We build and service light belt conveyors, and our fitters lose hours on shafts that need shoulders, threads or press fits. We need a sealed bearing that slides onto plain bar and grips it where the fitter wants it.

1. Shaft: plain 17 mm bright bar, h6 to h9, with no machining for the bearing.
2. Housing: a straight 40 mm H7 bore. The seat takes an outer ring 11.88 to 12.00 mm wide.
3. Room: no more than 32 mm along the shaft with the lock fitted. Beside the housing, nothing that turns may reach outside a 33 mm circle.
4. Load: 4,000 N radial at standstill, when a full belt is dropped on or jams.
5. Duty: 1,000 N radial at 500 rpm for 20,000 hours.
6. Thrust: up to 300 N either way for short spells, as the belt tracks, without the bearing creeping along the shaft.
7. Direction: each shaft runs one way only, but some run left and some right. One part number must serve both.
8. Fitting and removal: in place, with a 3 mm hexagon key, a hammer and a punch. Vibration must not loosen it.
9. Environment: dust, grit and splashed water, -10 to 80 °C. Greased for life, with no relubrication.
10. Drag: the seals together may add no more than 60 N mm, because many of our rollers are undriven.
11. Mass: no more than 140 g complete.
12. Volume: 200,000 a year.
13. Cost: this is an everyday part in the middle of the market. Price matters, but a bearing that fails early costs us more than it saves.

The designer's answer:

**What the loads ask of 11.5 mm**

Between a 17 mm shaft and a 40 mm bore there is 11.5 mm of radius for two rings and whatever runs between them. The duty is 500 × 60 × 20,000 = 600 million turns at 1,000 N. The standstill load is four times that.

A plain bush 12 mm long would run at 1,000/(17 × 12) = 4.9 MPa and 0.45 m/s. The product, 2.2 MPa·m/s, is too much for a dry polymer bush. Needle rollers carry the load but not the thrust. A single row of balls in deep grooves takes both, with the groove flanks as stops in each direction.

I choose eight 6.75 mm balls on a 29 mm circle:

- Static rating: 13 × 8 × 6.75² = 4,740 N.
- Dynamic rating: 1.3 × 59 × 8^(2/3) × 6.75^1.8 = about 9,500 N.
- Life: (9,500/1,000)³ = 857 million turns, or about 28,600 hours.

Eight is also the most that goes in. Pushed together for filling, eight balls span 188° between the end centres. Nine would span 215°, which needs a filling slot cut through a shoulder.

The groove radii are 3.5 mm inside and 3.55 mm outside, 0.52 and 0.53 of the ball's diameter, which those ratings assume. Steel left behind the grooves is 2.6 mm in the inner ring and 2.1 mm in the outer. Clearance is 0.016 mm on diameter, set by choosing the ball grade, so that the inner ring can run warmer than the outer without preloading the balls.

**Gripping a bar that has no features**

The inner ring is bored 17.009 mm, so it slides on any shaft in the range. Something must then hold it.

| Collar | For | Against |
|---|---|---|
| Concentric, its screw passing through the ring to the shaft | Simple; works both ways | The screw point alone carries drag and vibration; needs a hole through a hardened ring |
| Split clamp over slotted fingers on the ring | Stays concentric; works both ways | Even over 22 mm fingers, an M4 screw with a 7 mm head reaches 11 + 2.25 + 3.5 = 16.75 mm radius, outside the 33 mm circle; the slots invite quench cracks |
| **Eccentric recess wedged on an eccentric cam** | Drag tightens it; one screw only guards it | Suits one running direction at a time; adds length |

The shafts do not reverse, so the eccentric wins. Cam and recess are each offset 0.8 mm. With the offsets in line, the recess mouth (22.2 mm) passes the cam's widest point (21.9 mm) with 0.3 mm to spare. Turning the collar parts the offsets until the two bores press on opposite sides of the shaft.

With the cam's end on the recess floor, the cones have 0.57 mm of radial room. They meet after 2 × asin(0.567/1.6) = 41.5°, either way. Shaft play brings this to about 44° on a 17.00 mm shaft and 47° at the bottom of h9.

The line of pressure passes about 0.75 mm from the shaft's axis and acts at about 11 mm radius. That is a slope of 0.07, below the friction of steel on steel, so the wedge holds itself.

Both cones widen toward the cam's tip at 7°. Once wedged, the axes stand 0.57 mm apart while the mouth has only 0.15 mm of radial clearance, so the collar cannot pull straight off.

**A screw that tightens the wedge**

The M6 × 0.75 cup-point screw stands on the side of the collar's offset, 111° from where the cones touch. Tightening it pulls the recess wall onto the cam, whichever way the collar was turned. The fine thread gives about six turns in the wall. A 4 mm blind hole, 3 mm deep, takes the punch for setting and releasing.

**Dirt out, grease in, little drag**

A steel shield with a running gap adds no drag but lets water in. I keep the shield and add a rubber lip behind it. The plate leaves 0.4 mm round the inner ring, which stops coarse grit. The lip is 0.4 mm smaller in diameter than its 23.8 mm ground land, so it touches all round.

The lip is only 0.2 to 0.3 mm thick and bends at a knee, to keep its pressure low. I estimate 3 N per lip. At a friction of 0.3 to 0.6, two lips drag 2 × 3 × (0.3 to 0.6) × 11.9 = 21 to 43 N mm.

**Keeping the balls apart**

If the balls gathered on one side, the rings would fall apart. A moulded crown cage snaps over them from one side and needs no rivets. It clears the inner ring's shoulder by 0.7 mm and the outer's by 1.1 mm, so it rides on the balls alone, at (1 − 6.75/29)/2 = 0.38 of shaft speed.

**Materials and processes at 200,000 a year**

| Piece | Material | Process | What it asks of the shape |
|---|---|---|---|
| Outer ring | 100Cr6, 62 HRC | Forge, anneal, turn, harden, temper, grind, hone | Seal grooves and chamfers finished before hardening |
| Inner ring | 100Cr6, 62 HRC | The same; cam turned in offset jaws | 0.5 mm radius at the cam's neck; cam left unground |
| Cage | PA6-GF30 | Injection moulding | Claws free to spring off the pocket pins; gate stub sunk in a dimple |
| Seal plate, 2 | DC01 strip, 0.3 mm | Blank, press, pierce, zinc plate; roll the rim after fitting | One thickness, shallow step |
| Seal lip, 2 | NBR | Mould and vulcanise on the plate | Bonded pad flush with the plate's hole; no parting line on the rubbing edge |
| Collar | 11SMnPb30 | Turn from tube, bore the recess in offset jaws, drill, tap, zinc plate | An undercut that a boring bar reaches; bore room for zinc |

The balls and the set screw (42CrMo4, class 45H) are bought.

**Order of assembly**

1. Gauge the rings and choose the ball grade.
2. Push the inner ring off centre in the outer, feed in eight balls, spring the outer ring a little to centre the inner one, and space the balls.
3. Snap in the cage and add about 1 g of lithium grease.
4. Seat both seals and roll their rims into the outer ring's grooves.
5. Start the screw in the collar, clear of the bore, and pack the collar loose with the bearing.

**Check against the brief**

| Need | Verdict |
|---|---|
| 1 Shaft | Met: 17.009 mm ring bore and 17.05 mm collar bore slide on h6 to h9 |
| 2 Housing | Met: 39.995 mm outside, 12.00 mm wide; grind the width to 12.00 mm or just under |
| 3 Room | Met: 28.5 mm long; collar 28.5 mm across, with the tightened screw about flush |
| 4 Standstill load | Met: rated 4,740 N |
| 5 Life | Fatigue life met by calculation, about 28,600 hours; grease life to be tested |
| 6 Thrust | Flanks carry it: 300 N against a usual limit of 0.25 × 4,740 = 1,185 N; grip on the shaft to be tested |
| 7 Either direction | Met: wedges at the same angle both ways |
| 8 Tools and vibration | A 3 mm key fits the screw and a punch the 4 mm hole; removal over the screw's mark is open; vibration to be tested |
| 9 Environment | To be tested |
| 10 Drag | Estimated 21 to 43 N mm; to be tested |
| 11 Mass | Met: 120 g allowed for; rings 57 g, collar 36 g, balls 10 g and the rest about 7 g |
| 12 Volume | Processes chosen for it; cycle times and capacity to be worked out |
| 13 Cost | Not costed; parts and assembly to be priced before release |

**Weak spots**

- The collar comes free after only about 30° of turning back, well short of the quarter turn that fitters may expect. A 9° cam with 0.7 mm offset would lengthen the twist, but it thins the cam's neck, which is already only 1.2 mm on its thin side.
- On a shaft that reverses, drag would work against the wedge and the screw would have to hold it.
- The cup point marks the shaft. The ring has only 0.009 mm of room on a 17.00 mm bar and may have to slide back over the burr, with no file among the fitter's tools. This stays open: removal must be tried before release, and if the ring sticks, the screw needs a point that raises no burr.

design.py (build123d, millimetres) builds the pieces and their assembly, and ends with product, the parts list, where each made piece names the folder of its shop programs. Its other words: bodies: what moves as one, the first standing still; joins: how the copies of a body hold; joints: a tree, each at 0 in the pose drawn; after: joints that move first; loose: taken away before the rest moves; stops: copies that meet at the end of a range; couples: gears, screws, belts and cables; order: each copy with the way it comes from, and how far; show: about six seconds of the product at work; set: formed after fitting; comes_out: pulls right out; beside: lies by the product; planet: wheels on a carrier; part_of: the larger machine; yearly: how many are made in a year; spec: the ratings, loads, sizes and flows of such a product; turn: leaves its place by turning; aside: pushed off its place meanwhile.

FILE: design.py
"""Sealed insert ball bearing, 17 x 40 x 12, with an eccentric locking collar."""
from math import acos, asin, cos, degrees, radians, tan

from build123d import *


# The pieces are built about Z, with the balls at z = 0 and the cam toward +Z.
SHAFT, HOUSING = 17, 40
BORE = SHAFT + 0.009  # middle of 0 to +0.018, so that the ring slides along the shaft
OUTSIDE = HOUSING - 0.005  # middle of 0 to -0.01
WIDTH = 12
FACE = WIDTH / 2

# Balls and raceways, for 9.5 kN dynamic and 4.75 kN static
BALLS, BALL_D = 8, 6.75
PITCH_D = 29
INNER_GROOVE_R, OUTER_GROOVE_R = 3.5, 3.55  # within the 0.52 and 0.53 ball diameters of ISO 76
PLAY = 0.016  # radial clearance, class C3; set by choosing the balls' grade
INNER_RACE_D = PITCH_D - BALL_D - PLAY / 2
OUTER_RACE_D = PITCH_D + BALL_D + PLAY / 2

# Outer ring
CORNER_LONG, CORNER_DEEP = 1.1, 0.8
LEDGE_D = 35.2
OUTER_SHOULDER_D = 33.2
SEAT_D, SEAT_Z, SEAT_W = 36, 4.6, 1  # groove for the seal's rim

# Inner ring
LENGTH = 19
HEEL = 6.5  # from the balls to the plain end
TIP = LENGTH - HEEL
LAND_D = 23.8
INNER_SHOULDER_D, SHOULDER_Z, LAND_Z = 24.6, 3.6, 4.3
EDGE = 0.4

# Cam: an offset cone that widens toward its tip
OFFSET = 0.8
CAM_AXIS = Axis((OFFSET, 0, 0), (0, 0, 1))
CAM_D, TAPER = 22, 7
NECK_Z, NECK_R = 8, 0.5
RAMP_D, RAMP = 26, 55  # cone from the neck out through the land
NECK_D = CAM_D - 2 * (TIP - NECK_Z) * tan(radians(TAPER))
RAMP_Z = NECK_Z - (RAMP_D - NECK_D) / 2 / tan(radians(RAMP))

# Seal plate; the one at the back is the same
SHEET, BEND_R = 0.3, 0.8
PLATE_HOLE = 24.6
PLATE_Z = 5.5  # back of the raised middle
STEP_TOP_D, STEP_FOOT_D = 30, 31.2
RIM_D = 31.8  # free edge of the rolled rim

# Seal lip: a bead stands behind the edge of the plate's hole, and from a knee on it the thin lip leans outward, against
# the dirt. It is smaller than the land, bends aside on it and presses with about 3 N
LIP_D = LAND_D - 0.4
LIP_Z, LIP_W = 5, 0.25  # the rubbing edge, and the flat at the tip
KNEE_Z, KNEE, KNEE_R, BEAD = 4.5, 0.35, 0.1, 0.35  # the lip's root, and the bead's width
PAD_D, PAD = 28.6, 0.7  # what is bonded to the plate

# Snap cage
CAGE_INSIDE, CAGE_OUTSIDE = 26, 31
CAGE_BACK, CAGE_RING = -4.25, 1.2
POCKET_R, ROOT_R = 3.45, 0.4
CLAW, CLAW_Z = 0.85, 1.2  # the claws close to 0.3 under the ball's diameter and spring over it
DRAFT = 1
GATE_D, STUB = 0.9, 0.3  # what the gate leaves
DIMPLE_D, DIMPLE_FLOOR_D, DIMPLE_DEEP = 2, 1.6, 0.4  # sinks that stub, clear of the seal
GATE_ANGLE = 12  # from a pocket: under a claw's thick root, so that dimple and weld line lie where the ring hardly bends
GATE = Rot(0, 0, GATE_ANGLE) * Pos((CAGE_INSIDE + CAGE_OUTSIDE) / 4, 0, CAGE_BACK + DIMPLE_DEEP)

# Collar, with its recess at z = 0. It slips over the cam when the offsets are in line, and a twist either way wedges
# the two cones. Its screw stands on the side of the offset, +X, from where it draws either wedge tighter.
COLLAR_D, COLLAR_W, COLLAR_EDGE = 28.5, 13.5, 0.6
COLLAR_BORE = SHAFT + 0.05  # slides on the shaft
MOUTH_D, RECESS, LEAD_IN, FLOOR_R = 22.2, 4, 0.2, 0.4
FLOOR_D = MOUTH_D + 2 * (RECESS - LEAD_IN) * tan(radians(TAPER))
WEDGE = 2 * degrees(asin((FLOOR_D - CAM_D) / (4 * OFFSET)))  # the twist that closes the gap between the cones
SCREW_Z = (RECESS + COLLAR_W) / 2
SINK_D, SINK_ANGLE = 7.6, 120
DRIFT_D, DRIFT_DEEP, DRIFT_ANGLE = 4, 3, 120  # blind hole for the punch that sets the wedge

# Set screw, the short form of ISO 4029 with a fine thread, for a 3 mm ISO 2936 key; the collar's wall takes six turns of it
SCREW_D, SCREW_PITCH, SCREW_L, SCREW_EDGE = 6, 0.75, 6, 0.5
KEY, KEY_DEEP = 3, 2.4
CUP_D, CUP_DEEP, POINT_L = 3, 0.8, 0.9
SCREW_BACK = 0.25  # as packed, its point stands clear of the shaft
SCREW_BITE = 0.25  # tightened, it takes up the shaft's play and its cup digs in

AXIS_Z = OUTSIDE / 2
COLLAR_AT = (16.5, -6.5, COLLAR_D / 2)
COLLAR_YAW, COLLAR_ROLL = 12, 102

DOWN = (Align.CENTER, Align.CENTER, Align.MAX)


def make_outer_ring():
    with BuildPart() as ring:
        with BuildSketch(Plane.XZ):
            Polygon((OUTER_SHOULDER_D / 2, 0), (OUTSIDE / 2, 0), (OUTSIDE / 2, FACE - CORNER_LONG),
                    (OUTSIDE / 2 - CORNER_DEEP, FACE), (LEDGE_D / 2, FACE), (LEDGE_D / 2, SEAT_Z),
                    (OUTER_SHOULDER_D / 2, SEAT_Z), align=None)
            with Locations((0, SEAT_Z)):
                Rectangle(SEAT_D / 2, SEAT_W, align=Align.MIN, mode=Mode.SUBTRACT)
            mirror(about=Plane.XZ)
            with Locations((OUTER_RACE_D / 2 - OUTER_GROOVE_R, 0)):
                Circle(OUTER_GROOVE_R, mode=Mode.SUBTRACT)
        revolve(axis=Axis.Z)
    return ring.part


def make_inner_ring():
    with BuildPart() as ring:
        with BuildSketch(Plane.XZ) as section:
            with Locations((BORE / 2, -HEEL)):
                Rectangle((LAND_D - BORE) / 2, LENGTH, align=Align.MIN)
            chamfer(section.vertices(), EDGE)
            Polygon((LAND_D / 2, -LAND_Z), (INNER_SHOULDER_D / 2, -SHOULDER_Z),
                    (INNER_SHOULDER_D / 2, SHOULDER_Z), (LAND_D / 2, LAND_Z), align=None)
            with Locations((INNER_RACE_D / 2 + INNER_GROOVE_R, 0)):
                Circle(INNER_GROOVE_R, mode=Mode.SUBTRACT)
        revolve(axis=Axis.Z)
        with BuildSketch(Plane.XZ.shift_origin(CAM_AXIS.position)) as relief:
            Polygon((CAM_D / 2 - EDGE, TIP), (CAM_D / 2 - EDGE * tan(radians(TAPER)), TIP - EDGE),
                    (NECK_D / 2, NECK_Z), (RAMP_D / 2, RAMP_Z), (RAMP_D / 2, TIP), align=None)
            fillet(relief.vertices().sort_by(Axis.X)[0], NECK_R)
        revolve(axis=CAM_AXIS, mode=Mode.SUBTRACT)
    return ring.part


def make_cage():
    lean = (CLAW_Z - CAGE_BACK) * tan(radians(DRAFT))
    cup, root = POCKET_R + CLAW, CAGE_BACK + CAGE_RING
    with BuildSketch() as claws:
        Circle(cup)
        Polygon((-cup - lean, CAGE_BACK), (cup + lean, CAGE_BACK), (cup, 0), (-cup, 0), align=None)
        with Locations((0, CAGE_BACK)):
            Rectangle(2 * (cup + 2 * ROOT_R), CAGE_RING, align=(Align.CENTER, Align.MIN))
        fillet([v for v in claws.vertices() if abs(v.Y - root) < 0.01 and abs(v.X) < cup + ROOT_R], ROOT_R)
    with BuildPart() as cage:
        with BuildSketch(Plane.XY.offset(CAGE_BACK)):
            Circle(CAGE_OUTSIDE / 2 + 1)
        extrude(amount=CAGE_RING)
        for place in PolarLocations(PITCH_D / 2, BALLS):
            extrude(place * Plane.YZ.location * claws.sketch, amount=BALL_D / 2, both=True)
        with BuildSketch(Plane.XZ):
            Polygon((CAGE_INSIDE / 2, CAGE_BACK), (CAGE_OUTSIDE / 2, CAGE_BACK),
                    (CAGE_OUTSIDE / 2 - lean, CLAW_Z), (CAGE_INSIDE / 2 + lean, CLAW_Z), align=None)
        revolve(axis=Axis.Z, mode=Mode.INTERSECT)
        with PolarLocations(PITCH_D / 2, BALLS):
            Sphere(POCKET_R, rotation=(0, 90, 0), mode=Mode.SUBTRACT)
        with Locations(GATE):
            Cone(DIMPLE_D / 2, DIMPLE_FLOOR_D / 2, DIMPLE_DEEP, align=DOWN, mode=Mode.SUBTRACT)
            Cylinder(GATE_D / 2, STUB, align=DOWN)
    return cage.part


def make_seal_plate():
    """As fitted: the rim is rolled over and fills the outer ring's groove."""
    fold = (SEAT_D - SEAT_W) / 2
    with BuildPart() as plate:
        with BuildSketch(Plane.XZ):
            with BuildLine():
                FilletPolyline((PLATE_HOLE / 2, PLATE_Z), (STEP_TOP_D / 2, PLATE_Z), (STEP_FOOT_D / 2, SEAT_Z),
                               (fold, SEAT_Z), radius=BEND_R)
                TangentArc((fold, SEAT_Z), (fold, SEAT_Z + SEAT_W), tangent=(1, 0))
                Line((fold, SEAT_Z + SEAT_W), (RIM_D / 2, SEAT_Z + SEAT_W))
                offset(amount=SHEET, side=Side.LEFT)
            make_face()
        revolve(axis=Axis.Z)
    return plate.part


def make_seal_lip():
    hole, pad_z = PLATE_HOLE / 2, PLATE_Z - PAD
    with BuildPart() as lip:
        with BuildSketch(Plane.XZ) as section:
            Polygon((LIP_D / 2, LIP_Z), (hole, KNEE_Z), (hole + BEAD, KNEE_Z), (hole + BEAD, pad_z), (PAD_D / 2, pad_z),
                    (PAD_D / 2, PLATE_Z), (hole, PLATE_Z), (hole, KNEE_Z + KNEE), (LIP_D / 2, LIP_Z + LIP_W), align=None)
            fillet([v for v in section.vertices() if LAND_D < 2 * v.X < CAGE_INSIDE and v.Y < LIP_Z + LIP_W], KNEE_R)
        revolve(axis=Axis.Z)
    return lip.part


def make_collar():
    screw_seat = Pos(COLLAR_D / 2, 0, SCREW_Z) * Plane.YZ.location
    with BuildPart() as collar:
        with BuildSketch(Plane.XZ) as section:
            with Locations((COLLAR_BORE / 2, 0)):
                Rectangle((COLLAR_D - COLLAR_BORE) / 2, COLLAR_W, align=Align.MIN)
            chamfer(section.vertices(), COLLAR_EDGE)
        revolve(axis=Axis.Z)
        with BuildSketch(Plane.XZ.shift_origin(CAM_AXIS.position)) as recess:
            Polygon((0, 0), (MOUTH_D / 2 + LEAD_IN, 0), (MOUTH_D / 2, LEAD_IN), (FLOOR_D / 2, RECESS), (0, RECESS), align=None)
            fillet(recess.vertices().sort_by(Axis.X)[-1], FLOOR_R)
        revolve(axis=CAM_AXIS, mode=Mode.SUBTRACT)
        floor = collar.faces().filter_by(Plane.XY).sort_by(Axis.Z)[1]
        chamfer(floor.inner_wires().edges(), COLLAR_EDGE)  # leads the shaft into the bore
        with Locations(screw_seat):
            CounterSinkHole(SCREW_D / 2, SINK_D / 2, COLLAR_D / 2, SINK_ANGLE)
        with Locations(Rot(0, 0, DRIFT_ANGLE) * screw_seat):
            Hole(DRIFT_D / 2, DRIFT_DEEP)
    return collar.part


def make_ball():
    with BuildPart() as ball:
        Sphere(BALL_D / 2)
    return ball.part


def make_set_screw():
    with BuildPart() as screw:
        with BuildSketch(Plane.XZ):
            Polygon((0, 0), (0, CUP_DEEP - SCREW_L), (CUP_D / 2, -SCREW_L), (SCREW_D / 2, POINT_L - SCREW_L),
                    (SCREW_D / 2, -SCREW_EDGE), (SCREW_D / 2 - SCREW_EDGE, 0), align=None)
        revolve(axis=Axis.Z)
        with BuildSketch():
            RegularPolygon(KEY / 2, 6, major_radius=False)
        extrude(amount=-KEY_DEEP, mode=Mode.SUBTRACT)
    return screw.part


BEARING = Pos(0, 0, AXIS_Z) * Rot(0, 90, 0)
SIDES = [BEARING, BEARING * Rot(180, 0, 0)]
BALL_PLACES = [BEARING * place for place in PolarLocations(PITCH_D / 2, BALLS)]
COLLAR = Pos(COLLAR_AT) * Rot(0, 0, COLLAR_YAW) * Rot(-COLLAR_ROLL, 0, 0) * Rot(0, 90, 0)
SCREW = COLLAR * Pos(SHAFT / 2 + SCREW_BACK + SCREW_L, 0, SCREW_Z) * Plane.YZ.location

if __name__ == "__main__":
    ball, plate, lip = make_ball(), make_seal_plate(), make_seal_lip()
    assembly = Compound(children=[
        BEARING * make_outer_ring(),  # Outer ring-1
        BEARING * make_inner_ring(),  # Inner ring-1
        *[place * ball for place in BALL_PLACES],  # Ball
        BEARING * make_cage(),  # Cage-1
        *[side * plate for side in SIDES],  # Seal plate
        *[side * lip for side in SIDES],  # Seal lip
        COLLAR * make_collar(),  # Collar-1
        SCREW * make_set_screw(),  # Set screw-1
    ])

lying, locked = Plane(COLLAR), Plane(BEARING * Pos(0, 0, TIP - RECESS) * Rot(0, 0, -WEDGE))
parted = (locked.x_dir - Plane(BEARING).x_dir).normalized()  # from the cam's axis to that of the recess
push_axis = (parted * tan(radians(TAPER + 1)) - locked.z_dir).normalized()
swing_axis = (locked.z_dir - lying.z_dir).cross(locked.x_dir - lying.x_dir).normalized()
swing = 2 * acos(cos(radians(COLLAR_YAW / 2)) * cos(radians((COLLAR_ROLL - WEDGE) / 2)))
push = (locked.origin - lying.origin).dot(swing_axis) / push_axis.dot(swing_axis)
chord = locked.origin - push * push_axis - lying.origin
swing_at = lying.origin + chord / 2 + swing_axis.cross(chord) / (2 * tan(swing / 2))

CENTRE, FRONT, BACK = [0, 0, AXIS_Z], [1, 0, 0], [-1, 0, 0]
CAGE_RATIO = (1 - BALL_D / PITCH_D) / 2
BALL_RATIO = (BALL_D / PITCH_D - PITCH_D / BALL_D) / 2
TIGHT = 360 * (SCREW_BACK + SCREW_BITE) / SCREW_PITCH
balls = [f"Ball-{n + 1}" for n in range(BALLS)]
screw_out = Plane(SCREW).z_dir

product = {
    "name": "Insert ball bearing with eccentric locking collar",
    "yearly": 200000,
    "part_of": "conveyor",
    "pieces": {
        "Outer ring": {"folder": "outer_ring", "material": "bearing steel 100Cr6", "finish": "polished steel"},
        "Inner ring": {"folder": "inner_ring", "material": "bearing steel 100Cr6", "finish": "steel"},
        "Cage": {"folder": "cage", "material": "PA6-GF30", "finish": "black plastic"},
        "Seal plate": {"folder": "seal_plate", "material": "steel DC01", "finish": "zinc steel", "set": True},
        "Seal lip": {"folder": "seal_lip", "material": "rubber NBR", "finish": "black rubber"},
        "Collar": {"folder": "collar", "material": "free-cutting steel 11SMnPb30", "finish": "zinc steel"},
        "Ball": {"bought": f"BALL {BALL_D}"},
        "Set screw": {"bought": "cup point socket set screw M6 x 0.75 x 6, 45H", "material": "alloy steel 42CrMo4", "finish": "steel",
                      "threads": [{"male": True, "d": SCREW_D, "pitch": SCREW_PITCH, "from": [0, 0, 0], "to": [0, 0, -SCREW_L]}]},
    },
    "bodies": {"outer": ["Outer ring-1"], "inner": ["Inner ring-1"], "cage": ["Cage-1"], **{b.lower(): [b] for b in balls},
               "collar": ["Collar-1"], "screw": ["Set screw-1"]},
    # The plates' rims are rolled into their grooves after fitting
    "joins": [*[[f"Seal plate-{n}", "Outer ring-1", "crimp"] for n in (1, 2)],
              *[[f"Seal lip-{n}", f"Seal plate-{n}", "overmould"] for n in (1, 2)]],
    "joints": [
        {"name": "run", "type": "hinge", "on": "outer", "moves": "inner", "at": CENTRE, "axis": FRONT},
        {"name": "orbit", "type": "hinge", "on": "outer", "moves": "cage", "at": CENTRE, "axis": FRONT},
        # Each ball is snapped into its pocket and turns freely there
        *[{"name": f"roll {b}", "type": "hinge", "on": "cage", "moves": b.lower(), "at": list(place.position), "axis": FRONT}
          for b, place in zip(balls, BALL_PLACES)],
        {"name": "fit", "type": "turn-slide", "on": "inner", "moves": "collar", "at": list(swing_at), "axis": list(push_axis),
         "about": list(swing_axis), "range": {"turn": [0, degrees(swing)], "slide": [0, push]},
         "after": {"fit.turn": degrees(swing)}, "loose": True},
        # What stops the screw is the machine's shaft, which is not drawn
        {"name": "tighten", "type": "screw", "on": "collar", "moves": "screw", "at": list(SCREW.position), "axis": list(-screw_out),
         "pitch": SCREW_PITCH, "range": [-360 * SCREW_L / SCREW_PITCH, TIGHT], "comes_out": True},
    ],
    "stops": [{"joint": "fit.slide", "at": push, "between": ["Collar-1", "Inner ring-1"]}],
    "couples": [
        {"follows": "orbit", "drive": "run", "ratio": CAGE_RATIO, "between": ["Ball-1", "Outer ring-1"], "friction": True, "planet": True},
        *[{"follows": f"roll {b}", "drive": "run", "ratio": BALL_RATIO, "between": [b, "Inner ring-1"], "friction": True, "planet": True}
          for b in balls],
    ],
    "beside": ["Collar-1", "Set screw-1"],
    "order": [
        {"put": ["Outer ring-1"]},
        {"put": ["Inner ring-1"], "from": FRONT, "travel": 20},
        # With the inner ring pushed up, all the balls go in at the wide side; the outer ring is sprung a little, the inner
        # one centred, and only then are they spaced. Here each is run round to its place in turn
        *[{"put": [balls[n]], "turn": {"at": CENTRE, "axis": FRONT, "angle": -n * 360 / BALLS},
           "path": [[0, 0, 1.5], [-WIDTH, 0, 0]], "aside": {"Inner ring-1": [0, 0, 4]}} for n in (4, -3, 3, -2, 2, -1, 1, 0)],
        {"put": ["Cage-1"], "from": BACK, "travel": WIDTH},
        # A gram of lithium grease goes in now, and is not drawn; the lips are vulcanised on the plates, not put on
        {"group": "front seal", "steps": [{"put": ["Seal plate-1"]}, {"put": ["Seal lip-1"], "from": BACK, "travel": 5}]},
        {"put": ["@front seal"], "from": FRONT, "travel": WIDTH},
        {"group": "back seal", "steps": [{"put": ["Seal plate-2"]}, {"put": ["Seal lip-2"], "from": FRONT, "travel": 5}]},
        {"put": ["@back seal"], "from": BACK, "travel": WIDTH},
        {"put": ["Collar-1"], "from": FRONT, "travel": 20},
        {"put": ["Set screw-1"], "from": list(screw_out), "travel": 10},
    ],
    # It runs the way the collar was twisted, so that drag tightens the wedge
    "show": [{"move": {"fit.turn": degrees(swing)}, "seconds": 1}, {"move": {"fit.slide": push}, "seconds": 1},
             {"move": {"tighten": TIGHT}, "seconds": 0.8}, {"move": {"run": -720}, "seconds": 3.5, "steady": True}],
    "spec": {"grams": 120, "loads": [{"on": "Inner ring-1", "newtons": 4750, "way": [0, 0, -1], "at": CENTRE}]},
}
